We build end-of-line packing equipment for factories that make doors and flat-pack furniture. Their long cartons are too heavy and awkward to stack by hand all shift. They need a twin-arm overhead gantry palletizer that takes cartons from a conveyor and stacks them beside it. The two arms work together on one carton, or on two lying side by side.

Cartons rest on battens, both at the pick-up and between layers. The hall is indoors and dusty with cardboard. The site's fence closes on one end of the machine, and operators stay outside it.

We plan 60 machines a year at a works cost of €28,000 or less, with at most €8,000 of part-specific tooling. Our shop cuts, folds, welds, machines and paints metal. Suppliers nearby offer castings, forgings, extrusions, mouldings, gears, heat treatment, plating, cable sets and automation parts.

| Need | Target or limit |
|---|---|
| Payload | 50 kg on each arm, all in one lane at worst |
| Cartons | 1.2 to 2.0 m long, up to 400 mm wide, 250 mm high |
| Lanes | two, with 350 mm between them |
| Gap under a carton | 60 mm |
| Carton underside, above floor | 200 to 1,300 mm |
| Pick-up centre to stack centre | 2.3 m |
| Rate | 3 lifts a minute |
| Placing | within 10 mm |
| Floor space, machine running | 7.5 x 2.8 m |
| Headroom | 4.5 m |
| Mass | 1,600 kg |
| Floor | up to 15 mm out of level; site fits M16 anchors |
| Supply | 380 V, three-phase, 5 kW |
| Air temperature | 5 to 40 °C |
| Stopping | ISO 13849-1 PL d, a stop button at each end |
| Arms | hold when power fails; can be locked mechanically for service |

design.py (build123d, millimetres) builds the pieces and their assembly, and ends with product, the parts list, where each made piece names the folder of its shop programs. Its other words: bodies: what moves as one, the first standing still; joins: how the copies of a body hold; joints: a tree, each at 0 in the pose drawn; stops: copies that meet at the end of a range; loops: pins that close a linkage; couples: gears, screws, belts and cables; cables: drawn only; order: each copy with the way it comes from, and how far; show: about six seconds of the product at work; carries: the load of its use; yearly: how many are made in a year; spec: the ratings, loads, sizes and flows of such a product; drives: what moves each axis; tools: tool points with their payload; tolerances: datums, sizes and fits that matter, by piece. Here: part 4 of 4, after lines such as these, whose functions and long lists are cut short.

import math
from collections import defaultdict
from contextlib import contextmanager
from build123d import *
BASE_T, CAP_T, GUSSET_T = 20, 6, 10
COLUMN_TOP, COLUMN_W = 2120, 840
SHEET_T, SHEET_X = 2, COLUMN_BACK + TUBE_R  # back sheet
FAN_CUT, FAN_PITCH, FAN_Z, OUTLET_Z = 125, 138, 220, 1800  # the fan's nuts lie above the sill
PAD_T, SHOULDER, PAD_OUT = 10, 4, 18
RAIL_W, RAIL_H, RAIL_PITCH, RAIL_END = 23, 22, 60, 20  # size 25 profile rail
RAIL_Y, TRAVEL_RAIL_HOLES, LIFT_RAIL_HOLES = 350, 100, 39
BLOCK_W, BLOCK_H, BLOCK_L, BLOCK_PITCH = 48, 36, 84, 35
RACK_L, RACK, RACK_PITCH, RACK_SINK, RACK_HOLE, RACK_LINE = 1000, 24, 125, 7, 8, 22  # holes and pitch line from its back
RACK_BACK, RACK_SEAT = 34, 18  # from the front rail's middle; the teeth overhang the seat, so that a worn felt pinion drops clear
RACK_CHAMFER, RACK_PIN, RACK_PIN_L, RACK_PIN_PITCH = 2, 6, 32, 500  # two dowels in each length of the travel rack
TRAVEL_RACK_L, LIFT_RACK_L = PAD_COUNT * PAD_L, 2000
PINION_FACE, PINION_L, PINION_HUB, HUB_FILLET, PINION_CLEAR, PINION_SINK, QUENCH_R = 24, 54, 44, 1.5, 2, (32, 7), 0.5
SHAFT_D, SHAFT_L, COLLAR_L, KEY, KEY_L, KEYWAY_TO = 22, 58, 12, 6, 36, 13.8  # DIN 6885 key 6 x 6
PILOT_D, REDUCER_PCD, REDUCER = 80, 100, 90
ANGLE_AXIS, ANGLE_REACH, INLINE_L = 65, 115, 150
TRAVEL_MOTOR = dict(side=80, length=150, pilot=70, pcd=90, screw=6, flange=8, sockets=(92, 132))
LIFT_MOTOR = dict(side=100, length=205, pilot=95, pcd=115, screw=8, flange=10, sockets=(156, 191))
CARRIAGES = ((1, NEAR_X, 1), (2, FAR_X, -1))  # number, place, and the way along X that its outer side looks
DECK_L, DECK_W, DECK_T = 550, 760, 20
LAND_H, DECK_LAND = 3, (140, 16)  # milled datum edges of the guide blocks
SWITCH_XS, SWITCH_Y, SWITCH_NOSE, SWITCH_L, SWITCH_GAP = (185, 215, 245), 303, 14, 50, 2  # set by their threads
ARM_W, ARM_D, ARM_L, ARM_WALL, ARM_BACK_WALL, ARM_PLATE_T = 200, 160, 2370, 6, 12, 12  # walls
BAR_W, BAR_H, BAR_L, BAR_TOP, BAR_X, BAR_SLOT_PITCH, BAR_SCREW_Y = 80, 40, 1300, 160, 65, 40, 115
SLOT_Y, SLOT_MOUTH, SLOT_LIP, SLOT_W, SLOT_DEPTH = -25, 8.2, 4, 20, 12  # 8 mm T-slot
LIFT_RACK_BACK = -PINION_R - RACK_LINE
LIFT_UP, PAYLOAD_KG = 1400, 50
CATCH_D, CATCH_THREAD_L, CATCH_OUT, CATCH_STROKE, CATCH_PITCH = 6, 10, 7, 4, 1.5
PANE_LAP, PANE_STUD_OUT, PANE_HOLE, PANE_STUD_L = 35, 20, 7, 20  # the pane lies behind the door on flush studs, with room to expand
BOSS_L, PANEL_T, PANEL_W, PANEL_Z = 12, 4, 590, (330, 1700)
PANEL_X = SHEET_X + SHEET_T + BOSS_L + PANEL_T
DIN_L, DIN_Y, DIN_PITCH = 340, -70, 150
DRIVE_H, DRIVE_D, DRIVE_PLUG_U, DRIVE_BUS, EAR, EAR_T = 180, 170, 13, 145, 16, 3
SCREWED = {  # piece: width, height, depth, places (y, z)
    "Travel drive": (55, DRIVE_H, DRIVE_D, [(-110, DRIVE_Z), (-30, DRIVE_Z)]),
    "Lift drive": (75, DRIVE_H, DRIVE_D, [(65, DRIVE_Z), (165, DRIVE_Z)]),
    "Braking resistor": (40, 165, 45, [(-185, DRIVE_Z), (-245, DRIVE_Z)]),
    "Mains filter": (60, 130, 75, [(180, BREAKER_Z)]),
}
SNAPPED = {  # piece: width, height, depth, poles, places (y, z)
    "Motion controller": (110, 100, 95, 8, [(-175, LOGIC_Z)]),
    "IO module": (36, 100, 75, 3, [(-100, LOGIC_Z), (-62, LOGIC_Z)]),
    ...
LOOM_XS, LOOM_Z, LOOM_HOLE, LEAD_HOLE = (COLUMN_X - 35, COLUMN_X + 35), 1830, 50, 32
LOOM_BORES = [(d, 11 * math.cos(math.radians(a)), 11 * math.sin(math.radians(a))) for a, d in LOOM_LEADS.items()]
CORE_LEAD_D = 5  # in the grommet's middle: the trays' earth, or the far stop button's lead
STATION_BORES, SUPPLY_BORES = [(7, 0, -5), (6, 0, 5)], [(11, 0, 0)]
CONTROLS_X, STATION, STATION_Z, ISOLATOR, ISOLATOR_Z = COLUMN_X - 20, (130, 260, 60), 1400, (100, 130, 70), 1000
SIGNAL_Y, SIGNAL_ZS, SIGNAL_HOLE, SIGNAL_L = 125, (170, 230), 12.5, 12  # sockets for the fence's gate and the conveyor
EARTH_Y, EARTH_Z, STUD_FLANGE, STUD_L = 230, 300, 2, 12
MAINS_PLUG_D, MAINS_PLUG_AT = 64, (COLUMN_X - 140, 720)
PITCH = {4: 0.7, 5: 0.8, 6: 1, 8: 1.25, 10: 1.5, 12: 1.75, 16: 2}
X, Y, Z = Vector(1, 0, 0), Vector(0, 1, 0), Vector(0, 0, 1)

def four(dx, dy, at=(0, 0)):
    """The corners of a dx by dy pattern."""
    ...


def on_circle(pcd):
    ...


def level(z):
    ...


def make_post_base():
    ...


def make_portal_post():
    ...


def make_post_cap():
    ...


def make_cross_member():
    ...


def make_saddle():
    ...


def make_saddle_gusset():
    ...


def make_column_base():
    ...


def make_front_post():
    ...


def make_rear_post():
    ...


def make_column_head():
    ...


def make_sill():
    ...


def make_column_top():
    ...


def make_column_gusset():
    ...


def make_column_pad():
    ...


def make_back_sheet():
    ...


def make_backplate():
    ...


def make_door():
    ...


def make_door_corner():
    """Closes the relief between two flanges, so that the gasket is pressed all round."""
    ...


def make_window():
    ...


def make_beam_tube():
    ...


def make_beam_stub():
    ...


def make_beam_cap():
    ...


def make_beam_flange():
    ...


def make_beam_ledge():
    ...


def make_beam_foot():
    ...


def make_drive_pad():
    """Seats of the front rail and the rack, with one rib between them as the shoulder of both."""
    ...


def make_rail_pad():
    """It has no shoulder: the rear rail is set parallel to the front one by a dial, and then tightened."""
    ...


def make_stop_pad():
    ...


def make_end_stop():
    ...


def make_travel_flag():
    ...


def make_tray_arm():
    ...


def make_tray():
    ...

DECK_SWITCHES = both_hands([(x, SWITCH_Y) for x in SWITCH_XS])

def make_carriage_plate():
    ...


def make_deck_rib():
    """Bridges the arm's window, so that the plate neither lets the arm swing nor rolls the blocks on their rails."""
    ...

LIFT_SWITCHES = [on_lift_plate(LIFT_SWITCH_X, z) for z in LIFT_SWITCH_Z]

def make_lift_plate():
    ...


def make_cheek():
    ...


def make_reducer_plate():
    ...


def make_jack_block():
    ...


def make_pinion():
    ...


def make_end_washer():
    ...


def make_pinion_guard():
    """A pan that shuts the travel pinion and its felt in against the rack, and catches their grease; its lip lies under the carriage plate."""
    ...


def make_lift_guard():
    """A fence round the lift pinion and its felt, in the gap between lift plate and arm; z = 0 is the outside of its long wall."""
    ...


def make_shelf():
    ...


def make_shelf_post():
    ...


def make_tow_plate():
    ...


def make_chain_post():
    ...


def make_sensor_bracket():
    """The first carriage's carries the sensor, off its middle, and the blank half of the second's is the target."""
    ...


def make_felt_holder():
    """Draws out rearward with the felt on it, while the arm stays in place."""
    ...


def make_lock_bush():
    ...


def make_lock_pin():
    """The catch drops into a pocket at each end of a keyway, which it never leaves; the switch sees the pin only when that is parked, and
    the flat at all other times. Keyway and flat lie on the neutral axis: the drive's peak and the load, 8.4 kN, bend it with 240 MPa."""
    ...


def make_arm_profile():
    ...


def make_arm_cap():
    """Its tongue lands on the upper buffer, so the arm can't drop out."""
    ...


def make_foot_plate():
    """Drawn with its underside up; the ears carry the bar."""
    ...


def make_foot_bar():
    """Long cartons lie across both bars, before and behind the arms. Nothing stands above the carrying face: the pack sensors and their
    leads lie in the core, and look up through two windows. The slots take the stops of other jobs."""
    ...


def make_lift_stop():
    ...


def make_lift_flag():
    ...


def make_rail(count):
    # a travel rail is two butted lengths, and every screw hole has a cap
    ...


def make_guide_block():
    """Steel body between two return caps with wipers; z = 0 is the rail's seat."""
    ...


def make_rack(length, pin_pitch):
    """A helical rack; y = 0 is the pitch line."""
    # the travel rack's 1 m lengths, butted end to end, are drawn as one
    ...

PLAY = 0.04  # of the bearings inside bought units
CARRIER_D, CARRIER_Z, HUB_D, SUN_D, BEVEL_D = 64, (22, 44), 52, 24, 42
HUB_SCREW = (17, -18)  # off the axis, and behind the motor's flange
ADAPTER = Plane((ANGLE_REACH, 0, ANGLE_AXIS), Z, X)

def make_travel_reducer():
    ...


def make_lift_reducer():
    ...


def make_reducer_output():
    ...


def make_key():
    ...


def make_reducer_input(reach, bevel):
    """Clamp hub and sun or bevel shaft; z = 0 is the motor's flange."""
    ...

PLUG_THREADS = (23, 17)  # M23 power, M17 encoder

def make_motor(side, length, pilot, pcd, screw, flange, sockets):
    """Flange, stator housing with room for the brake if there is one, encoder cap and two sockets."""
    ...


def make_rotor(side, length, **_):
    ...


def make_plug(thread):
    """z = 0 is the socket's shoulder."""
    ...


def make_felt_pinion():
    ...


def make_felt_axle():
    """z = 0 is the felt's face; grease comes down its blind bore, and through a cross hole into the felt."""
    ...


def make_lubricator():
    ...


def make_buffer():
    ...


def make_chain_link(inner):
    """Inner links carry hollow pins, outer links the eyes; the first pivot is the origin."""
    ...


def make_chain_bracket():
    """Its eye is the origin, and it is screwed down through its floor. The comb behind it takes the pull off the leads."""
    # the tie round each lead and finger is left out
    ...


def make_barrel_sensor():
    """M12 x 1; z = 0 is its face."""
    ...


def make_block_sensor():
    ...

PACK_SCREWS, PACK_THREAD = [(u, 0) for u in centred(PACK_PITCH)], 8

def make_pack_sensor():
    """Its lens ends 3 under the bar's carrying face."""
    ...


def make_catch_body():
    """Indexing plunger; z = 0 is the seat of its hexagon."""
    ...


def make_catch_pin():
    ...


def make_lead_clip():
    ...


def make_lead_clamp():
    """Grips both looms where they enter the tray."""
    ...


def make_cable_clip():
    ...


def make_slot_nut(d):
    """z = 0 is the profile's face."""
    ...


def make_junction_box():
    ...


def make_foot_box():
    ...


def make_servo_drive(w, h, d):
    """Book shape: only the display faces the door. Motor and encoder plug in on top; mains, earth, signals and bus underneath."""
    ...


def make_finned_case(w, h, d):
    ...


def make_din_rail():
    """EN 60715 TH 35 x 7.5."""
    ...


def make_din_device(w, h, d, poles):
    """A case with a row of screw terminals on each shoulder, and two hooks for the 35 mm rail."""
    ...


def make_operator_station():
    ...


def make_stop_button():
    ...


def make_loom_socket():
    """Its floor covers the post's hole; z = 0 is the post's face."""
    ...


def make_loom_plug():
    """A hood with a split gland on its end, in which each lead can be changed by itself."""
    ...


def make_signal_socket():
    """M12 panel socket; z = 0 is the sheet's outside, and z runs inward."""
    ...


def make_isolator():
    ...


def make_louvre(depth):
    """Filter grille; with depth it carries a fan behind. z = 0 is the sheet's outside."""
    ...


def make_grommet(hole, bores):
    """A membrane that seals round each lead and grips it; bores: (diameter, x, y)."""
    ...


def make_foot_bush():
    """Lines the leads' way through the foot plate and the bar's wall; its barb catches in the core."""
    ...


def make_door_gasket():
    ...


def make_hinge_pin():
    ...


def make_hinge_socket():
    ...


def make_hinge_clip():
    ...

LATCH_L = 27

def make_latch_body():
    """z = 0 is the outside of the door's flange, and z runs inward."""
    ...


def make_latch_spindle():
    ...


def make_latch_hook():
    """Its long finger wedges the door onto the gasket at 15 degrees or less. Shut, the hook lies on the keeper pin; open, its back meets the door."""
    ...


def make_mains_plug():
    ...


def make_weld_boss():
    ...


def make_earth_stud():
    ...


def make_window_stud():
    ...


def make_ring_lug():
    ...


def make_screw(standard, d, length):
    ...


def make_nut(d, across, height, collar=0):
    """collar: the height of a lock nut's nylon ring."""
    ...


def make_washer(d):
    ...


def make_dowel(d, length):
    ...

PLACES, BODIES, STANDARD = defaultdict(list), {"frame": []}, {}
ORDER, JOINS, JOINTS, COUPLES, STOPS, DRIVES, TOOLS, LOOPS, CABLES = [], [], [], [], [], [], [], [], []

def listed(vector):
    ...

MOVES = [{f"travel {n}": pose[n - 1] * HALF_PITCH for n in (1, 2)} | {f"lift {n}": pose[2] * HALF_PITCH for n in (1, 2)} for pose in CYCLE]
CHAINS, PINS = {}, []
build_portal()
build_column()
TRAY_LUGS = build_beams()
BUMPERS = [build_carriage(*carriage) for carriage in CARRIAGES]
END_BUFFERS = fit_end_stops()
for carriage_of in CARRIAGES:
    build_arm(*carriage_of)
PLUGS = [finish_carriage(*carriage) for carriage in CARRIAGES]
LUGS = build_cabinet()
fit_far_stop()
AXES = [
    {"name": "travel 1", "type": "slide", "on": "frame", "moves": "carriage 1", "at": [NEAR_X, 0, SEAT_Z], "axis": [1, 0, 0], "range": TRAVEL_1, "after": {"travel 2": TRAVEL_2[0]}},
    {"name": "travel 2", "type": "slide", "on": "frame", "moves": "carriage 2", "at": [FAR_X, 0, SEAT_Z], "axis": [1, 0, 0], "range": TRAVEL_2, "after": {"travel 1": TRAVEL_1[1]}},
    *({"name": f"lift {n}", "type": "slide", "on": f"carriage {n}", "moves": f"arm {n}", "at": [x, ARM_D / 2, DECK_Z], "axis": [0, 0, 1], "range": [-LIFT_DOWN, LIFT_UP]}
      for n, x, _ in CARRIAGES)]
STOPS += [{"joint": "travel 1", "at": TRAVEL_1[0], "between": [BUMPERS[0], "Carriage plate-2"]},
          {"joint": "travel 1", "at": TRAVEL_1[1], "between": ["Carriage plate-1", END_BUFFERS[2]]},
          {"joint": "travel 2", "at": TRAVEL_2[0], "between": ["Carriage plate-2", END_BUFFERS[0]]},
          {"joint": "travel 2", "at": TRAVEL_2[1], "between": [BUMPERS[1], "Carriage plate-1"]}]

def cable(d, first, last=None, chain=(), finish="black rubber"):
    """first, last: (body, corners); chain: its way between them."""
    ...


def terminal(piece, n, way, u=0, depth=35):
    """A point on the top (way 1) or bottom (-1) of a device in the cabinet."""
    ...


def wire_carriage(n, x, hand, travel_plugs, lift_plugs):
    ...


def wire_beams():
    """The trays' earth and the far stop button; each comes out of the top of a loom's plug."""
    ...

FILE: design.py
def wire_cabinet(from_terminals, to_door, on_door):
    gaps = [370, 535, 780, 1030, 1290]  # heights between the rows

    def gap(point):
        return min(gaps, key=lambda z: abs(z - point.Z))

    def wire(d, a, b, riser=None, lift=0, finish="black rubber"):
        first, last = gap(a) + lift, gap(b) + lift
        if riser is not None:
            corners = [(a.X, a.Y, first), (a.X, riser, first), (b.X, riser, last), (b.X, b.Y, last)]
        else:
            corners = [(a.X, a.Y, first), (b.X, b.Y, first)] if abs(a.Y - b.Y) > 1 else []
        cable(d, ("frame", [a, *corners, b]), finish=finish)

    def lead(d, z, riser, b, lift):
        cable(d, ("frame", [(CONTROLS_X, COLUMN_W / 2, z), (CONTROLS_X, riser, z), (b.X, riser, gap(b) + lift), (b.X, b.Y, gap(b) + lift), b]))

    def strip(y, way):
        return terminal("Terminal strip", 1, way, y - DIN_Y, 25)

    top, bottom, blue, earth = 1, -1, "blue rubber", "green rubber"
    gland = Vector(CONTROLS_X + 28, COLUMN_W / 2 + 45, ISOLATOR_Z - ISOLATOR[1] / 2 - 22)
    plug = Vector(*MAINS_PLUG_AT, MAINS_PLUG_D / 2)
    cable(13, ("frame", [gland, (gland.X, gland.Y, BASE_T + 12), (gland.X, 560, plug.Z), plug - Y * 70, plug]))
    lead(SUPPLY_BORES[0][0], ISOLATOR_Z, 270, strip(60, bottom), 0)
    wire(11, strip(20, top), terminal("Main breaker", 1, bottom, 0, 25))
    wire(11, terminal("Main breaker", 1, top), terminal("Mains filter", 1, top), lift=-12)
    wire(11, terminal("Mains filter", 1, bottom, -12), terminal("Contactor", 2, bottom), 250, 15)
    wire(11, terminal("Contactor", 2, top), terminal("Contactor", 1, top), lift=-35)
    wire(11, terminal("Contactor", 1, bottom, 12), terminal("Distribution block", 1, bottom, -12), lift=30)
    wire(4, strip(-57, top), terminal("Earth block", 1, bottom, 0, 25), finish=earth)
    wire(4, terminal("Earth block", 1, bottom, 24, 45), terminal("Mains filter", 1, bottom, 15, 45), lift=30, finish=earth)
    drives, power, signal = [(f"{kind} drive", n) for kind in ("Travel", "Lift") for n in (1, 2)], -DRIVE_PLUG_U, DRIVE_PLUG_U
    for k, drive in enumerate(drives):
        wire(8, terminal("Distribution block", 1, top, 0, 20 + 10 * k), terminal(*drive, bottom, power, 50 + 10 * k), -262, 20)
        wire(4, terminal("Earth block", 1, top, 8 * k + 4, 10 + 5 * k), terminal(*drive, bottom, power, 14 + 4 * k), 110, -30, earth)
        wire(4, terminal("Safety relay", 1, top, 15, 68 + 5 * k), terminal(*drive, bottom, signal, 90 + 5 * k), lift=-2 - 5 * k, finish=blue)
    for a, b in zip([terminal("Motion controller", 1, top, 0, 42)] + [terminal(*drive, bottom, signal, DRIVE_BUS) for drive in drives], drives):
        wire(5, a, terminal(*b, bottom, power, DRIVE_BUS), lift=45, finish="grey rubber")  # EtherCAT
    wire(4, terminal("Power supply", 2, top, 0, 62), terminal("Contactor", 2, top, 17, 62), lift=-22, finish=blue)  # the brakes' 24 V
    wire(4, terminal("Contactor", 2, bottom, 17, 62), terminal("Contactor", 1, bottom, 17, 62), lift=45, finish=blue)
    for n in (1, 2):
        breaker = terminal("Control breaker", n, bottom, 0, 25)
        wire(6, strip(breaker.Y, top), breaker)
        wire(6, terminal("Control breaker", n, top), terminal("Power supply", n, bottom))
        wire(4, terminal("Earth block", 1, top, 8 * n - 44, 45), terminal("Power supply", n, bottom, 0, 55), lift=15 * n - 35, finish=earth)
        wire(6, terminal("Lift drive", n, bottom, power, 105 + 10 * n), terminal("Braking resistor", n, bottom, 0, 30), -75 - 65 * n, 22 + 8 * n)
        wire(4, terminal("Contactor", 1, top, 17, 26 - 6 * n), terminal("Brake relay", n, bottom, 0, 26 - 6 * n), lift=8, finish=blue)
        wire(4, terminal("Brake relay", n, top, 0, 45), terminal("Lift drive", n, bottom, signal, 45), lift=-12 - 6 * n, finish=blue)
        wire(4, terminal("Brake relay", n, top, 0, 30 - 8 * n), terminal("Safety relay", 1, top, 14, 30 - 8 * n), lift=-70, finish=blue)  # feedback
        wire(4, terminal("Safety relay", 1, bottom, 16 * n - 20, 54), terminal("Contactor", n, top, -16, 54), lift=-8, finish=blue)
        wire(4, terminal("Motion controller", 1, bottom, 30, 40 + 8 * n), terminal("IO module", n, bottom, 0, 48), lift=40, finish=blue)
    wire(5, terminal("Power supply", 1, top, 0, 62), terminal("Motion controller", 1, bottom, -20, 62), finish=blue)
    wire(5, terminal("Power supply", 1, top, 15, 75), terminal("Safety relay", 1, bottom, 0, 75), lift=30, finish=blue)
    for x, end, lift, finish in ((LOOM_XS[0], terminal("Safety relay", 1, bottom, 20, 66), 36, blue), (LOOM_XS[1], terminal("Earth block", 1, top, 36, 45), -45, earth)):
        z = gap(end) + lift  # the far stop button's lead, and the trays' earth
        cable(CORE_LEAD_D, ("frame", [(x, COLUMN_W / 2, LOOM_Z), (x, 300, LOOM_Z), (x - 24, 262, LOOM_Z), (x - 24, 262, z), (end.X, end.Y, z), end]), finish=finish)
    for z, end, lift, depth in ((SIGNAL_ZS[0], terminal("Safety relay", 1, bottom, 16, 84), 45, 84), (SIGNAL_ZS[1], terminal("IO module", 1, bottom, -12, 30), 50, 52)):
        x, turn = PANEL_X + depth, gap(end) + lift  # the gate's lead, and the conveyor's
        cable(5, ("frame", [(SHEET_X + SIGNAL_L, SIGNAL_Y, z), (x, SIGNAL_Y, z), (x, SIGNAL_Y, turn), (end.X, end.Y, turn), end]), finish="grey rubber")
    fan = terminal("Power supply", 1, top, -18, 20)  # a supply takes 400 V underneath, and gives 24 V on top
    cable(4, ("frame", [fan, fan + Z * 40, (fan.X, -255, fan.Z + 40), (fan.X, -255, FAN_Z), (fan.X, -FAN_CUT / 2 + 0.5, FAN_Z)]), finish=blue)
    (stop_d, _, stop_z), (screen_d, _, screen_z) = STATION_BORES
    lead(stop_d, STATION_Z + stop_z, 287, terminal("Safety relay", 1, top, 14, 51), -65)
    lead(screen_d, STATION_Z + screen_z, 275, terminal("Motion controller", 1, top, 25, 51), -56)
    last = strip(40, bottom)
    cable(4, ("frame", [last, (last.X, last.Y, EARTH_Z), from_terminals - Y * 60, from_terminals]), finish=earth)
    cable(4, ("frame", [to_door, to_door - Z * 120, to_door + Vector(70, 20, -140)]),
          ("door", [on_door + Vector(-70, 20, -140), on_door - Z * 120, on_door]), finish=earth)


for carriage_of, plugs in zip(CARRIAGES, PLUGS):
    wire_carriage(*carriage_of, *plugs)
wire_beams()
wire_cabinet(*LUGS)


# ================================================================ pieces
S235, ALLOY, PROFILE = "mild steel S235", "aluminium 6061-T6", "aluminium 6063-T6"
CREAM, WHITE, SILVER, BLACKED, ZINC = "#d8d5c4 paint", "#e9e9e5 paint", "aluminium", "blackened steel", "zinc steel"
MADE = {
    **dict.fromkeys(["Post base", "Portal post", "Post cap", "Cross member", "Saddle", "Saddle gusset", "Column base", "Front post", "Rear post",
                     "Column head", "Sill", "Column top", "Column gusset", "Column pad", "Back sheet"], (S235, CREAM)),
    **dict.fromkeys(["Beam tube", "Beam stub", "Beam cap", "Beam flange", "Beam foot", "Drive pad", "Rail pad", "Stop pad", "End stop",
                     "Travel flag", "Tray arm", "Tray"], (S235, WHITE)),
    **dict.fromkeys(["Carriage plate", "Lift plate", "Cheek", "Shelf", "Shelf post"], (ALLOY, SILVER)),
    **dict.fromkeys(["Reducer plate", "Jack block", "Tow plate", "Chain post", "Sensor bracket", "Arm cap", "Foot plate", "Lift stop", "Lift flag"], (S235, ZINC)),
    **dict.fromkeys(["End washer", "Lock bush", "Lock pin"], ("steel C45", BLACKED)),
    "Pinion": ("case-hardening steel 16MnCr5", BLACKED),
    "Arm profile": (PROFILE, "#bcbdc0 paint"),
    "Foot bar": (PROFILE, SILVER),
    "Door": ("steel DC01", "#4c4e50 paint"),
    "Window": ("PC", "#12106e plastic"),
    "Backplate": ("galvanised steel DX51D", ZINC),
    "Door corner": (S235, "#4c4e50 paint"),
    "Pinion guard": ("galvanised steel DX51D", ZINC),
    "Felt holder": (ALLOY, SILVER),
    "Lift guard": ("galvanised steel DX51D", ZINC),
    "Deck rib": (ALLOY, SILVER),
    "Beam ledge": (S235, WHITE),
}


def thread(male, d, start, end, pitch=None):
    return {"male": male, "d": d, "pitch": pitch or PITCH[d], "from": listed(start), "to": listed(end)}


def tapped(plane, spots, d, depth):
    return [thread(False, d, plane.from_local_coords((x, y, 0)), plane.from_local_coords((x, y, -depth))) for x, y in spots]


def bought(name, material, finish, grams, threads=()):
    return {"bought": name, "material": material, "finish": finish, "grams": grams, **({"threads": list(threads)} if threads else {})}


def reducer_pieces(kind, name, grams, face, motor):
    return {
        f"{kind} reducer": bought(name, "aluminium", SILVER, grams, tapped(Plane.XY.reverse(), on_circle(REDUCER_PCD), 6, 13) + tapped(face, on_circle(motor["pcd"]), motor["screw"], 18)),
        f"{kind} reducer output": bought(name, "steel", "steel", 900, [thread(False, 8, Z * -SHAFT_L, Z * (22 - SHAFT_L))]),
        f"{kind} reducer input": bought(name, "steel", "steel", 450, [thread(False, 5, (-1, *HUB_SCREW), (-19, *HUB_SCREW))])}


def motor_pieces(kind, name, grams, rotor_grams, motor):
    sockets = [thread(True, d, (motor["side"] / 2 + 4, 0, z), (motor["side"] / 2 + 16, 0, z), 1) for d, z in zip(PLUG_THREADS, motor["sockets"])]
    return {f"{kind} motor": bought(name, "aluminium", "black paint", grams, sockets), f"{kind} rotor": bought(name, "steel", "steel", rotor_grams)}


FINE_THREADS = {piece: {"threads": [thread(False, 12, (x, y, DECK_T), (x, y, -land), 1) for x, y in spots]}
                for piece, spots, land in (("Carriage plate", DECK_SWITCHES, 0), ("Lift plate", LIFT_SWITCHES, LAND_H))}
BLACK, GREY = "black plastic", "light grey plastic"
BARREL = [thread(True, 12, Z * 0, Z * (SWITCH_L - 5), 1)]
BOUGHT = {
    "Travel rail": bought("profile rail HGR25 x 5980", "steel", "steel", 19200),
    "Lift rail": bought("profile rail HGR25 x 2320", "steel", "steel", 7450),
    "Guide block": bought("linear guide ball block HGL25CA with wipers", "steel", "#26292b paint", 420, tapped(level(BLOCK_H), four(BLOCK_PITCH, BLOCK_PITCH), 6, 8)),
    **{f"{kind} rack": bought(f"helical rack module 2, right-handed 19.528 degrees, 24 x 24, hardened and ground, {sold_as}", "steel", "steel", 4 * length)
       for kind, length, sold_as in (("Travel", TRAVEL_RACK_L, f"matched set of {TRAVEL_RACK_L // RACK_L} x {RACK_L}"),
                                     ("Lift", LIFT_RACK_L, f"one length of {LIFT_RACK_L}"))},
    **reducer_pieces("Travel", "right-angle planetary reducer, frame 90, 10:1", 3300, ADAPTER, TRAVEL_MOTOR),
    **reducer_pieces("Lift", "two-stage planetary reducer, frame 90, 20:1", 3800, level(INLINE_L), LIFT_MOTOR),
    **motor_pieces("Travel", "AC servo motor 400 V 750 W, 2.4 N m, 3000 rpm, 17-bit absolute encoder", 2000, 900, TRAVEL_MOTOR),
    **motor_pieces("Lift", "AC servo motor 400 V 1.5 kW, 4.8 N m, 3000 rpm, 24 V brake 8 N m, 17-bit absolute encoder", 4500, 1600, LIFT_MOTOR),
    **{piece: bought(f"keyed servo plug M{d}", "zinc", BLACK, grams, [thread(False, d, Z * 0, Z * 12, 1)])
       for piece, d, grams in zip(("Power plug", "Encoder plug"), PLUG_THREADS, (110, 60))},
    "Hub screw": {"bought": "ISO4762 M5x20"},
    "Key": bought("parallel key DIN 6885 A 6 x 6 x 36", "steel", "steel", 10),
    "Felt pinion": bought("felt lubricating pinion module 2, 18 teeth, left-handed, with axle", "felt", "white felt", 12),
    "Felt axle": bought("felt lubricating pinion module 2, 18 teeth, left-handed, with axle", "steel", "steel", 40,
                        [thread(True, 10, Z * (BLOCK_H - PINION_CLEAR), Z * (BLOCK_H - PINION_CLEAR + 10))]),
    "Lubricator": bought("single-point grease lubricator 60 ml", "PA6", GREY, 130, [thread(True, 10, Z * 0, Z * -9)]),
    "Buffer": bought("polyurethane buffer 40 x 40 with M8 stud", "TPU", BLACK, 60, [thread(True, 8, Z * 0, Z * -14)]),
    **{piece: bought("energy chain 38 x 62, pitch 65, with end brackets", "PA6-GF30", BLACK, 72) for piece in ("Inner chain link", "Outer chain link", "Chain bracket")},
    "Limit switch": bought("inductive proximity sensor M12, 24 V PNP, 4 mm", "brass", "nickel", 35, BARREL),
    "Lock switch": bought("inductive proximity sensor M12, flush, 24 V PNP, 2 mm", "brass", "nickel", 35, BARREL),
    "Catch body": bought("spring indexing plunger M12 x 1.5, pin 6, stroke 4", "steel", BLACKED, 22, [thread(True, 12, Z * 0, Z * -CATCH_THREAD_L, CATCH_PITCH)]),
    "Catch pin": bought("spring indexing plunger M12 x 1.5, pin 6, stroke 4", "steel", BLACK, 18),
    "Spacing sensor": bought("time-of-flight distance sensor M12, 24 V, 1 m", "brass", "nickel", 35, BARREL),
    "Light barrier": bought("through-beam photoelectric sensor, 24 V PNP", "PBT-GF30", "#33506e plastic", 45),
    "Pack sensor": bought("slim diffuse photoelectric sensor, 24 V PNP, 0 to 50 mm", "PBT-GF30", BLACK, 25, tapped(Plane.XY.reverse(), PACK_SCREWS, 4, PACK_THREAD)),
    "Cable clip": bought("screw-on cable clip for 10 mm", "PA6", BLACK, 10),
    "Lead clip": bought("screw-on cable clip for 5 mm", "PA6", BLACK, 1),
    "Lead clamp": bought("split strain-relief clamp for ten leads", "PA6", BLACK, 45),
    **{f"Slot nut M{d}": bought(f"T-slot nut, slot 8, M{d}", "steel", ZINC, 11, [thread(False, d, Z * -SLOT_LIP, Z * (0.8 - SLOT_DEPTH))]) for d in (6, 8)},
    "Junction box": bought("sensor junction box IP65 with terminals and glands, 24 V", "PC", GREY, 380),
    "Foot box": bought("sensor junction box IP67, three ports, 24 V", "PBT-GF30", "grey plastic", 110),
    "Travel drive": bought("servo drive 3 x 400 V 750 W, 3.5 A, 11 A peak, EtherCAT, STO, braking resistor inside", "PC-ABS V0", "dark grey plastic", 1400),
    "Lift drive": bought("servo drive 3 x 400 V 1.5 kW, 5.4 A, 14 A peak, EtherCAT, STO, brake output", "PC-ABS V0", "dark grey plastic", 1900),
    "Braking resistor": bought("aluminium-cased braking resistor 100 ohm 200 W with thermal cut-out", "aluminium", SILVER, 500),
    "Mains filter": bought("EMC mains filter 3 x 400 V 16 A", "steel", ZINC, 900),
    "Motion controller": bought("motion PLC, 4 EtherCAT axes, 24 V 12 W", "PC-ABS V0", "dark grey plastic", 450),
    "IO module": bought("PLC module, 16 inputs and 8 outputs, 24 V", "PC-ABS V0", "dark grey plastic", 150),
    "Safety relay": bought("two-channel safety relay with delayed contacts, 24 V, PL d", "PA6 V0", "yellow plastic", 300),
    "Brake relay": bought("force-guided relay 24 V 6 A with feedback contact, socket and varistor", "PA6 V0", "blue plastic", 60),
    "Power supply": bought("DIN rail power supply 400 V to 24 V 5 A", "aluminium", SILVER, 650),
    "Contactor": bought("contactor 3 x 400 V 18 A, coil 24 V, make contact 24 V 6 A, mirror contact", "PA6 V0", GREY, 490),
    "Distribution block": bought("distribution block 3 x 400 V 80 A, one way in and four out", "PA6 V0", GREY, 160),
    "Earth block": bought("DIN rail earth terminal block, 20 ways", "PA6 V0", "green plastic", 150),
    "Control breaker": bought("circuit breaker 2-pole C2 400 V", "PA6 V0", "white plastic", 220),
    "Main breaker": bought("circuit breaker 3-pole C16 400 V", "PA6 V0", "white plastic", 330),
    "Terminal strip": bought("DIN rail terminal blocks 4 mm2 with earth blocks, 24 ways", "PA6 V0", "grey plastic", 520),
    "DIN rail": bought("DIN rail TH 35 x 7.5 x 340", "steel", ZINC, 115),
    "Operator station": bought("operator station 24 V: touch screen, start, stop, reset and two-channel emergency stop button", "PC", GREY, 1300),
    "Stop button": bought("enclosed two-channel emergency stop button, 24 V", "PC", "yellow plastic", 220),
    "Signal socket": bought("keyed panel socket M12, 8 poles, 24 V", "brass", "nickel", 20, [thread(True, 12, Z * 0, Z * SIGNAL_L, 1)]),
    **{piece: bought("keyed heavy-duty modular connector 500 V 16 A with earth contact and screened inserts", "aluminium", "grey paint", grams)
       for piece, grams in (("Loom socket", 240), ("Loom plug", 300))},
    "Isolator": bought("enclosed lockable main switch 3 x 400 V 25 A with cable gland", "PC V0", "yellow plastic", 480),
    "Filter fan": bought("filter fan 24 V 5 W, 55 m3/h", "ABS V0", GREY, 420),
    "Outlet filter": bought("outlet filter grille 150", "ABS V0", GREY, 150),
    "Loom grommet": bought("split six-way membrane cable grommet for a 50 mm hole", "rubber EPDM", "black rubber", 11),
    "Station grommet": bought("two-way membrane cable grommet for a 32 mm hole", "rubber EPDM", "black rubber", 5),
    "Foot bush": bought("rubber cable bush for a 12 mm hole, 16 mm grip", "rubber EPDM", "black rubber", 1),
    "Supply grommet": bought("membrane cable grommet for a 32 mm hole", "rubber EPDM", "black rubber", 5),
    "Door gasket": bought("self-adhesive EPDM foam strip 11 x 4.5", "foam", "black rubber", 35),
    "Hinge pin": bought("weld-on hinge 100 x 14 with a grooved pin", "mild steel S235", CREAM, 90),
    "Hinge socket": bought("weld-on hinge 100 x 14 with a grooved pin", "mild steel S235", "#4c4e50 paint", 55),
    "Latch body": bought("quarter-turn hook lock", "zinc", "black paint", 25, [thread(True, 12, Z * 0, Z * LATCH_L, 1)]),
    "Latch spindle": bought("quarter-turn hook lock", "steel", "black paint", 12),
    "Latch hook": bought("quarter-turn hook lock", "steel", "black paint", 20),
    "Mains plug": bought("CEE mains plug 3P+N+PE 400 V 16 A", "PA6", "red plastic", 160),
    "Weld boss": bought("round weld nut M8 x 12", "mild steel S235", CREAM, 19, [thread(False, 8, Z * 0, Z * BOSS_L)]),
    "Heavy washer": bought("thick washer DIN 7349 for M16", "steel", ZINC, 48),
    "Toothed washer": bought("toothed lock washer DIN 6798 A M6", "steel", ZINC, 0.4),
    "Earth stud": bought("flanged weld stud M6 x 12 for the earth lead", "mild steel S235", "copper", 6,
                         [thread(True, 6, Z * STUD_FLANGE, Z * (STUD_FLANGE + STUD_L))]),
    "Window stud": {"bought": f"STUD M5x{PANE_STUD_L}", "finish": "#4c4e50 paint"},
    "Window washer": bought("large washer ISO 7093 for M5", "steel", ZINC, 1.5),
    **{f"Dowel {d}x32": bought(f"pull dowel ISO 8735 {d} m6 x 32", "steel", "steel", grams) for d, grams in ((6, 6), (12, 26))},
    "Ring lug": bought("crimp ring terminal M6 for a 4 mm2 earth lead", "copper", "nickel", 3),
}


def copies(part, piece):
    return [place * part for place in PLACES[piece]]


if __name__ == "__main__":
    assembly = Compound(children=[
        *copies(make_cross_member(), "Cross member"),  # Cross member
        *copies(make_portal_post(), "Portal post"),  # Portal post
        *copies(make_post_base(), "Post base"),  # Post base
        *copies(make_post_cap(), "Post cap"),  # Post cap
        *copies(make_saddle(), "Saddle"),  # Saddle
        *copies(make_saddle_gusset(), "Saddle gusset"),  # Saddle gusset
        *copies(make_column_base(), "Column base"),  # Column base
        *copies(make_front_post(), "Front post"),  # Front post
        *copies(make_rear_post(), "Rear post"),  # Rear post
        *copies(make_column_head(), "Column head"),  # Column head
        *copies(make_sill(), "Sill"),  # Sill
        *copies(make_column_top(), "Column top"),  # Column top
        *copies(make_back_sheet(), "Back sheet"),  # Back sheet
        *copies(make_column_pad(), "Column pad"),  # Column pad
        *copies(make_column_gusset(), "Column gusset"),  # Column gusset
        *copies(make_beam_foot(), "Beam foot"),  # Beam foot
        *copies(make_beam_stub(), "Beam stub"),  # Beam stub
        *copies(make_beam_tube(), "Beam tube"),  # Beam tube
        *copies(make_beam_cap(), "Beam cap"),  # Beam cap
        *copies(make_beam_flange(), "Beam flange"),  # Beam flange
        *copies(make_drive_pad(), "Drive pad"),  # Drive pad
        *copies(make_rail_pad(), "Rail pad"),  # Rail pad
        *copies(make_stop_pad(), "Stop pad"),  # Stop pad
        *copies(make_travel_flag(), "Travel flag"),  # Travel flag
        *copies(make_tray_arm(), "Tray arm"),  # Tray arm
        *copies(make_tray(), "Tray"),  # Tray
        *copies(make_carriage_plate(), "Carriage plate"),  # Carriage plate
        *copies(make_lift_plate(), "Lift plate"),  # Lift plate
        *copies(make_cheek(), "Cheek"),  # Cheek
        *copies(make_shelf_post(), "Shelf post"),  # Shelf post
        *copies(make_lock_bush(), "Lock bush"),  # Lock bush
        *copies(make_lock_pin(), "Lock pin"),  # Lock pin
        *copies(make_end_stop(), "End stop"),  # End stop
        *copies(make_arm_profile(), "Arm profile"),  # Arm profile
        *copies(make_lift_flag(), "Lift flag"),  # Lift flag
        *copies(make_arm_cap(), "Arm cap"),  # Arm cap
        *copies(make_lift_stop(), "Lift stop"),  # Lift stop
        *copies(make_foot_plate(), "Foot plate"),  # Foot plate
        *copies(make_foot_bar(), "Foot bar"),  # Foot bar
        *copies(make_reducer_plate(), "Reducer plate"),  # Reducer plate
        *copies(make_pinion(), "Pinion"),  # Pinion
        *copies(make_end_washer(), "End washer"),  # End washer
        *copies(make_jack_block(), "Jack block"),  # Jack block
        *copies(make_shelf(), "Shelf"),  # Shelf
        *copies(make_chain_post(), "Chain post"),  # Chain post
        *copies(make_sensor_bracket(), "Sensor bracket"),  # Sensor bracket
        *copies(make_tow_plate(), "Tow plate"),  # Tow plate
        *copies(make_backplate(), "Backplate"),  # Backplate
        *copies(make_door(), "Door"),  # Door
        *copies(make_window(), "Window"),  # Window
        *copies(make_door_corner(), "Door corner"),  # Door corner
        *copies(make_pinion_guard(), "Pinion guard"),  # Pinion guard
        *copies(make_lift_guard(), "Lift guard"),  # Lift guard
        *copies(make_felt_holder(), "Felt holder"),  # Felt holder
        *copies(make_deck_rib(), "Deck rib"),  # Deck rib
        *copies(make_beam_ledge(), "Beam ledge"),  # Beam ledge
        *copies(make_weld_boss(), "Weld boss"),  # Weld boss
        *copies(make_earth_stud(), "Earth stud"),  # Earth stud
        *copies(make_hinge_pin(), "Hinge pin"),  # Hinge pin
        *copies(make_rail(TRAVEL_RAIL_HOLES), "Travel rail"),  # Travel rail
        *copies(make_rack(TRAVEL_RACK_L, RACK_PIN_PITCH), "Travel rack"),  # Travel rack
        *copies(make_guide_block(), "Guide block"),  # Guide block
        *copies(make_felt_pinion(), "Felt pinion"),  # Felt pinion
        *copies(make_felt_axle(), "Felt axle"),  # Felt axle
        *copies(make_barrel_sensor(), "Limit switch"),  # Limit switch
        *copies(make_barrel_sensor(), "Lock switch"),  # Lock switch
        *copies(make_catch_body(), "Catch body"),  # Catch body
        *copies(make_catch_pin(), "Catch pin"),  # Catch pin
        *copies(make_buffer(), "Buffer"),  # Buffer
        *copies(make_rail(LIFT_RAIL_HOLES), "Lift rail"),  # Lift rail
        *copies(make_rack(LIFT_RACK_L, pin_pitch=LIFT_RACK_L), "Lift rack"),  # Lift rack
        *copies(make_slot_nut(6), "Slot nut M6"),  # Slot nut M6
        *copies(make_cable_clip(), "Cable clip"),  # Cable clip
        *copies(make_block_sensor(), "Light barrier"),  # Light barrier
        *copies(make_slot_nut(8), "Slot nut M8"),  # Slot nut M8
        *copies(make_pack_sensor(), "Pack sensor"),  # Pack sensor
        *copies(make_foot_box(), "Foot box"),  # Foot box
        *copies(make_travel_reducer(), "Travel reducer"),  # Travel reducer
        *copies(make_reducer_output(), "Travel reducer output"),  # Travel reducer output
        *copies(make_reducer_input(ANGLE_REACH - 12, bevel=True), "Travel reducer input"),  # Travel reducer input
        *copies(make_key(), "Key"),  # Key
        *copies(make_motor(**TRAVEL_MOTOR), "Travel motor"),  # Travel motor
        *copies(make_rotor(**TRAVEL_MOTOR), "Travel rotor"),  # Travel rotor
        *copies(make_screw("ISO4762", 5, 20), "Hub screw"),  # Hub screw
        *copies(make_plug(PLUG_THREADS[0]), "Power plug"),  # Power plug
        *copies(make_plug(PLUG_THREADS[1]), "Encoder plug"),  # Encoder plug
        *copies(make_lubricator(), "Lubricator"),  # Lubricator
        *copies(make_lift_reducer(), "Lift reducer"),  # Lift reducer
        *copies(make_reducer_output(), "Lift reducer output"),  # Lift reducer output
        *copies(make_reducer_input(INLINE_L - CARRIER_Z[1] - PLAY, bevel=False), "Lift reducer input"),  # Lift reducer input
        *copies(make_motor(**LIFT_MOTOR), "Lift motor"),  # Lift motor
        *copies(make_rotor(**LIFT_MOTOR), "Lift rotor"),  # Lift rotor
        *copies(make_junction_box(), "Junction box"),  # Junction box
        *copies(make_barrel_sensor(), "Spacing sensor"),  # Spacing sensor
        *copies(make_chain_bracket(), "Chain bracket"),  # Chain bracket
        *copies(make_chain_link(inner=True), "Inner chain link"),  # Inner chain link
        *copies(make_chain_link(inner=False), "Outer chain link"),  # Outer chain link
        *copies(make_louvre(60), "Filter fan"),  # Filter fan
        *copies(make_louvre(14), "Outlet filter"),  # Outlet filter
        *copies(make_grommet(LOOM_HOLE, [*LOOM_BORES, (CORE_LEAD_D, 0, 0)]), "Loom grommet"),  # Loom grommet
        *copies(make_loom_socket(), "Loom socket"),  # Loom socket
        *copies(make_loom_plug(), "Loom plug"),  # Loom plug
        *copies(make_lead_clamp(), "Lead clamp"),  # Lead clamp
        *copies(make_lead_clip(), "Lead clip"),  # Lead clip
        *copies(make_stop_button(), "Stop button"),  # Stop button
        *copies(make_signal_socket(), "Signal socket"),  # Signal socket

        *copies(make_grommet(LEAD_HOLE, STATION_BORES), "Station grommet"),  # Station grommet
        *copies(make_grommet(LEAD_HOLE, SUPPLY_BORES), "Supply grommet"),  # Supply grommet
        *copies(make_operator_station(), "Operator station"),  # Operator station
        *copies(make_isolator(), "Isolator"),  # Isolator
        *copies(make_din_rail(), "DIN rail"),  # DIN rail
        *copies(make_ring_lug(), "Ring lug"),  # Ring lug
        *copies(make_washer(6), "Toothed washer"),  # Toothed washer
        *copies(make_servo_drive(*SCREWED["Travel drive"][:3]), "Travel drive"),  # Travel drive
        *copies(make_servo_drive(*SCREWED["Lift drive"][:3]), "Lift drive"),  # Lift drive
        *copies(make_finned_case(*SCREWED["Braking resistor"][:3]), "Braking resistor"),  # Braking resistor
        *copies(make_finned_case(*SCREWED["Mains filter"][:3]), "Mains filter"),  # Mains filter
        *copies(make_din_device(*SNAPPED["Motion controller"][:4]), "Motion controller"),  # Motion controller
        *copies(make_din_device(*SNAPPED["IO module"][:4]), "IO module"),  # IO module
        *copies(make_din_device(*SNAPPED["Safety relay"][:4]), "Safety relay"),  # Safety relay
        *copies(make_din_device(*SNAPPED["Brake relay"][:4]), "Brake relay"),  # Brake relay
        *copies(make_din_device(*SNAPPED["Power supply"][:4]), "Power supply"),  # Power supply
        *copies(make_din_device(*SNAPPED["Contactor"][:4]), "Contactor"),  # Contactor
        *copies(make_din_device(*SNAPPED["Distribution block"][:4]), "Distribution block"),  # Distribution block
        *copies(make_din_device(*SNAPPED["Earth block"][:4]), "Earth block"),  # Earth block
        *copies(make_din_device(*SNAPPED["Control breaker"][:4]), "Control breaker"),  # Control breaker
        *copies(make_din_device(*SNAPPED["Main breaker"][:4]), "Main breaker"),  # Main breaker
        *copies(make_din_device(*SNAPPED["Terminal strip"][:4]), "Terminal strip"),  # Terminal strip
        *copies(make_foot_bush(), "Foot bush"),  # Foot bush
        *copies(make_door_gasket(), "Door gasket"),  # Door gasket
        *copies(make_window_stud(), "Window stud"),  # Window stud
        *copies(make_washer(5), "Window washer"),  # Window washer
        *copies(make_hinge_socket(), "Hinge socket"),  # Hinge socket
        *copies(make_hinge_clip(), "Hinge clip"),  # Hinge clip
        *copies(make_latch_body(), "Latch body"),  # Latch body
        *copies(make_latch_spindle(), "Latch spindle"),  # Latch spindle
        *copies(make_latch_hook(), "Latch hook"),  # Latch hook
        *copies(make_mains_plug(), "Mains plug"),  # Mains plug
        *copies(make_screw("ISO7380", 4, 6), "Button screw M4x6"),  # Button screw M4x6
        *copies(make_screw("ISO7380", 4, 8), "Button screw M4x8"),  # Button screw M4x8
        *copies(make_screw("ISO7380", 4, 10), "Button screw M4x10"),  # Button screw M4x10
        *copies(make_screw("ISO7380", 4, 12), "Button screw M4x12"),  # Button screw M4x12
        *copies(make_screw("ISO7380", 6, 12), "Button screw M6x12"),  # Button screw M6x12
        *copies(make_screw("ISO7380", 6, 16), "Button screw M6x16"),  # Button screw M6x16
        *copies(make_screw("ISO7380", 6, 20), "Button screw M6x20"),  # Button screw M6x20
        *copies(make_screw("ISO7380", 6, 30), "Button screw M6x30"),  # Button screw M6x30
        *copies(make_screw("ISO7380", 6, 40), "Button screw M6x40"),  # Button screw M6x40
        *copies(make_screw("ISO4762", 4, 20), "Cap screw M4x20"),  # Cap screw M4x20
        *copies(make_screw("ISO4762", 4, 35), "Cap screw M4x35"),  # Cap screw M4x35
        *copies(make_screw("ISO4762", 5, 16), "Cap screw M5x16"),  # Cap screw M5x16
        *copies(make_screw("ISO4762", 5, 20), "Cap screw M5x20"),  # Cap screw M5x20
        *copies(make_screw("ISO4762", 5, 25), "Cap screw M5x25"),  # Cap screw M5x25
        *copies(make_screw("ISO4762", 6, 16), "Cap screw M6x16"),  # Cap screw M6x16
        *copies(make_screw("ISO4762", 6, 20), "Cap screw M6x20"),  # Cap screw M6x20
        *copies(make_screw("ISO4762", 6, 25), "Cap screw M6x25"),  # Cap screw M6x25
        *copies(make_screw("ISO4762", 6, 35), "Cap screw M6x35"),  # Cap screw M6x35
        *copies(make_screw("ISO4762", 8, 12), "Cap screw M8x12"),  # Cap screw M8x12
        *copies(make_screw("ISO4762", 8, 25), "Cap screw M8x25"),  # Cap screw M8x25
        *copies(make_screw("ISO4762", 8, 30), "Cap screw M8x30"),  # Cap screw M8x30
        *copies(make_screw("ISO4762", 8, 35), "Cap screw M8x35"),  # Cap screw M8x35
        *copies(make_screw("ISO4762", 10, 50), "Cap screw M10x50"),  # Cap screw M10x50
        *copies(make_screw("ISO4762", 12, 40), "Cap screw M12x40"),  # Cap screw M12x40
        *copies(make_screw("ISO4762", 12, 50), "Cap screw M12x50"),  # Cap screw M12x50
        *copies(make_screw("ISO10642", 4, 10), "Countersunk screw M4x10"),  # Countersunk screw M4x10
        *copies(make_screw("ISO10642", 8, 25), "Countersunk screw M8x25"),  # Countersunk screw M8x25
        *copies(make_screw("ISO10642", 10, 30), "Countersunk screw M10x30"),  # Countersunk screw M10x30
        *copies(make_dowel(6, 32), "Dowel 6x32"),  # Dowel 6x32
        *copies(make_dowel(8, 20), "Dowel 8x20"),  # Dowel 8x20
        *copies(make_dowel(8, 32), "Dowel 8x32"),  # Dowel 8x32
        *copies(make_dowel(12, 32), "Dowel 12x32"),  # Dowel 12x32
        *copies(make_screw("ISO4017", 6, 40), "Hex bolt M6x40"),  # Hex bolt M6x40
        *copies(make_screw("ISO4017", 6, 60), "Hex bolt M6x60"),  # Hex bolt M6x60
        *copies(make_screw("ISO4017", 16, 35), "Hex bolt M16x35"),  # Hex bolt M16x35
        *copies(make_screw("ISO4017", 16, 60), "Hex bolt M16x60"),  # Hex bolt M16x60
        *copies(make_nut(6, 10, 5.2), "Nut M6"),  # Nut M6
        *copies(make_nut(4, 7, 3.2, 1.8), "Lock nut M4"),  # Lock nut M4
        *copies(make_nut(5, 8, 4.7, 1.5), "Lock nut M5"),  # Lock nut M5
        *copies(make_nut(6, 10, 5.2, 1.8), "Lock nut M6"),  # Lock nut M6
        *copies(make_nut(16, 24, 14.8), "Nut M16"),  # Nut M16
        *copies(make_nut(12, 18, 6), "Thin nut M12"),  # Thin nut M12
        *copies(make_washer(8), "Washer M8"),  # Washer M8
        *copies(make_washer(12), "Washer M12"),  # Washer M12
        *copies(make_washer(16), "Heavy washer"),  # Heavy washer
    ])

product = {
    "name": "Twin-arm overhead gantry palletizer",
    "yearly": 60,
    "pieces": {
        **{piece: {"folder": piece.lower().replace(" ", "_"), "material": material, "finish": finish, **FINE_THREADS.get(piece, {})}
           for piece, (material, finish) in MADE.items()},
        **BOUGHT,
        **{piece: {"bought": name, **({"finish": BLACKED} if "12x40" in name or "M16" in name else {})} for piece, name in STANDARD.items()}},
    "bodies": BODIES,
    "joins": JOINS,
    "tolerances": {  # the racks' dowel holes are made at assembly, so the datums are the seat, the rack's shoulder and one end
        "Arm profile": {"datums": [[0, ARM_D / 2, RAIL_PITCH], listed((LIFT_RACK_BACK, (ARM_D + SHOULDER) / 2, RAIL_PITCH)),
                                   [0, (ARM_D - ARM_BACK_WALL) / 2, 0]]},
        "Drive pad": {"datums": [[RAIL_PITCH, 0, 0], [RAIL_PITCH, RACK_BACK, SHOULDER / 2], [0, 0, -PAD_T / 2]]}},
    "joints": AXES + JOINTS + PINS,
    "stops": STOPS,
    "couples": COUPLES,
    "drives": DRIVES,
    "tools": TOOLS,
    "loops": LOOPS,
    "carries": [{"on": [tool["on"]], "newtons": 10 * PAYLOAD_KG} for tool in TOOLS],
    # Supply rails
    #   3 x 380 V, 16 A (7 kVA): plug, isolator, terminals, main breaker, filter, two contactors in series, distribution block, four servo
    #     drives (4 x 1.5 mm2 each)
    #   24 V logic, 5 A: control breaker 1, power supply 1; feeds controller, I/O, safety relay, contactor coils, station, sensors, fan,
    #     and the drives' logic through their 4 mm leads (4.2 A)
    #   24 V brakes, 5 A: control breaker 2, power supply 2, the make contacts of contactors 2 and 1 in series, the two brake relays (0.8 A each)
    # Loads of carriage n; its five leads pass the rear post, its loom's connector, the clamp, the tray and travel chain n. They are chain
    # cable that bends to 7.5 diameters, 75 at most; the chains' radius is 78
    #   travel motor (1.9 A, 5.7 A peak): travel drive n (11 A peak), 10 mm lead 4 x 1.0 mm2; its encoder: the same drive, 7 mm lead
    #   lift motor (3.8 A, 9.5 A peak): lift drive n (14 A peak), 10 mm lead 4 x 1.0 + 2 x 0.5 mm2; its encoder: the same drive, 7 mm lead
    #   lift brake: brake relay n, switched by lift drive n, on the two thin cores of the motor lead; braking resistor n: lift drive n, 6 mm lead
    #   three travel switches, three lift switches, lock switch (no lift unless the pin is parked), and on carriage 1 the spacing sensor,
    #     which stops both travels if they close too fast: 4 mm leads, junction box, 10 mm trunk, I/O module n
    #   two pack sensors (carton on the bar) and light barrier (stack or obstacle between the arms): foot box, 10 mm lead through lift chain n,
    #     junction box, the same trunk
    # Stop: the station's button (7 mm lead), the portal's (5 mm lead) and the fence's gate (signal socket 1) lie in series on both channels
    #   of the safety relay. It has all drives ramp down and set their brakes; after 0.5 s it takes torque off (4 mm lead to each drive) and
    #   drops both contactors, either of which also cuts the brakes' 24 V. It resets by hand, and only if both contactors and both brake
    #   relays report open. The site's fence closes on the column's back, so the station stands outside it
    # Touch screen: controller, 6 mm lead. Conveyor's handshake: signal socket 2, I/O module 1. Fan: power supply 1, 4 mm lead
    # Earth: a core of the mains cord, through the isolator's case to the terminal strip, whose feet bond the rail and the backplate; from
    #   there to the column's stud and on to the door's, and to the earth block. From that, a lead of its own to the filter, each supply,
    #   each drive (and on as a core of its motor's lead), and through a loom's connector to the three trays
    # A lead of several cores is drawn as one cable that ends on its device
    "cables": CABLES,
    "order": ORDER,
    "show": [{"move": move, "seconds": 0.1, "steady": True} for move in MOVES[1:]],
    "spec": {"grams": 1_400_000, "volts": 380, "watts": 5000,
             "loads": [{"on": tool["on"], "newtons": 10 * PAYLOAD_KG, "way": [0, 0, -1], "at": [tool["at"][0], y, BAR_TOP]}
                       for tool, y in zip(TOOLS, (-BAR_L / 3, BAR_L / 3))]},
}
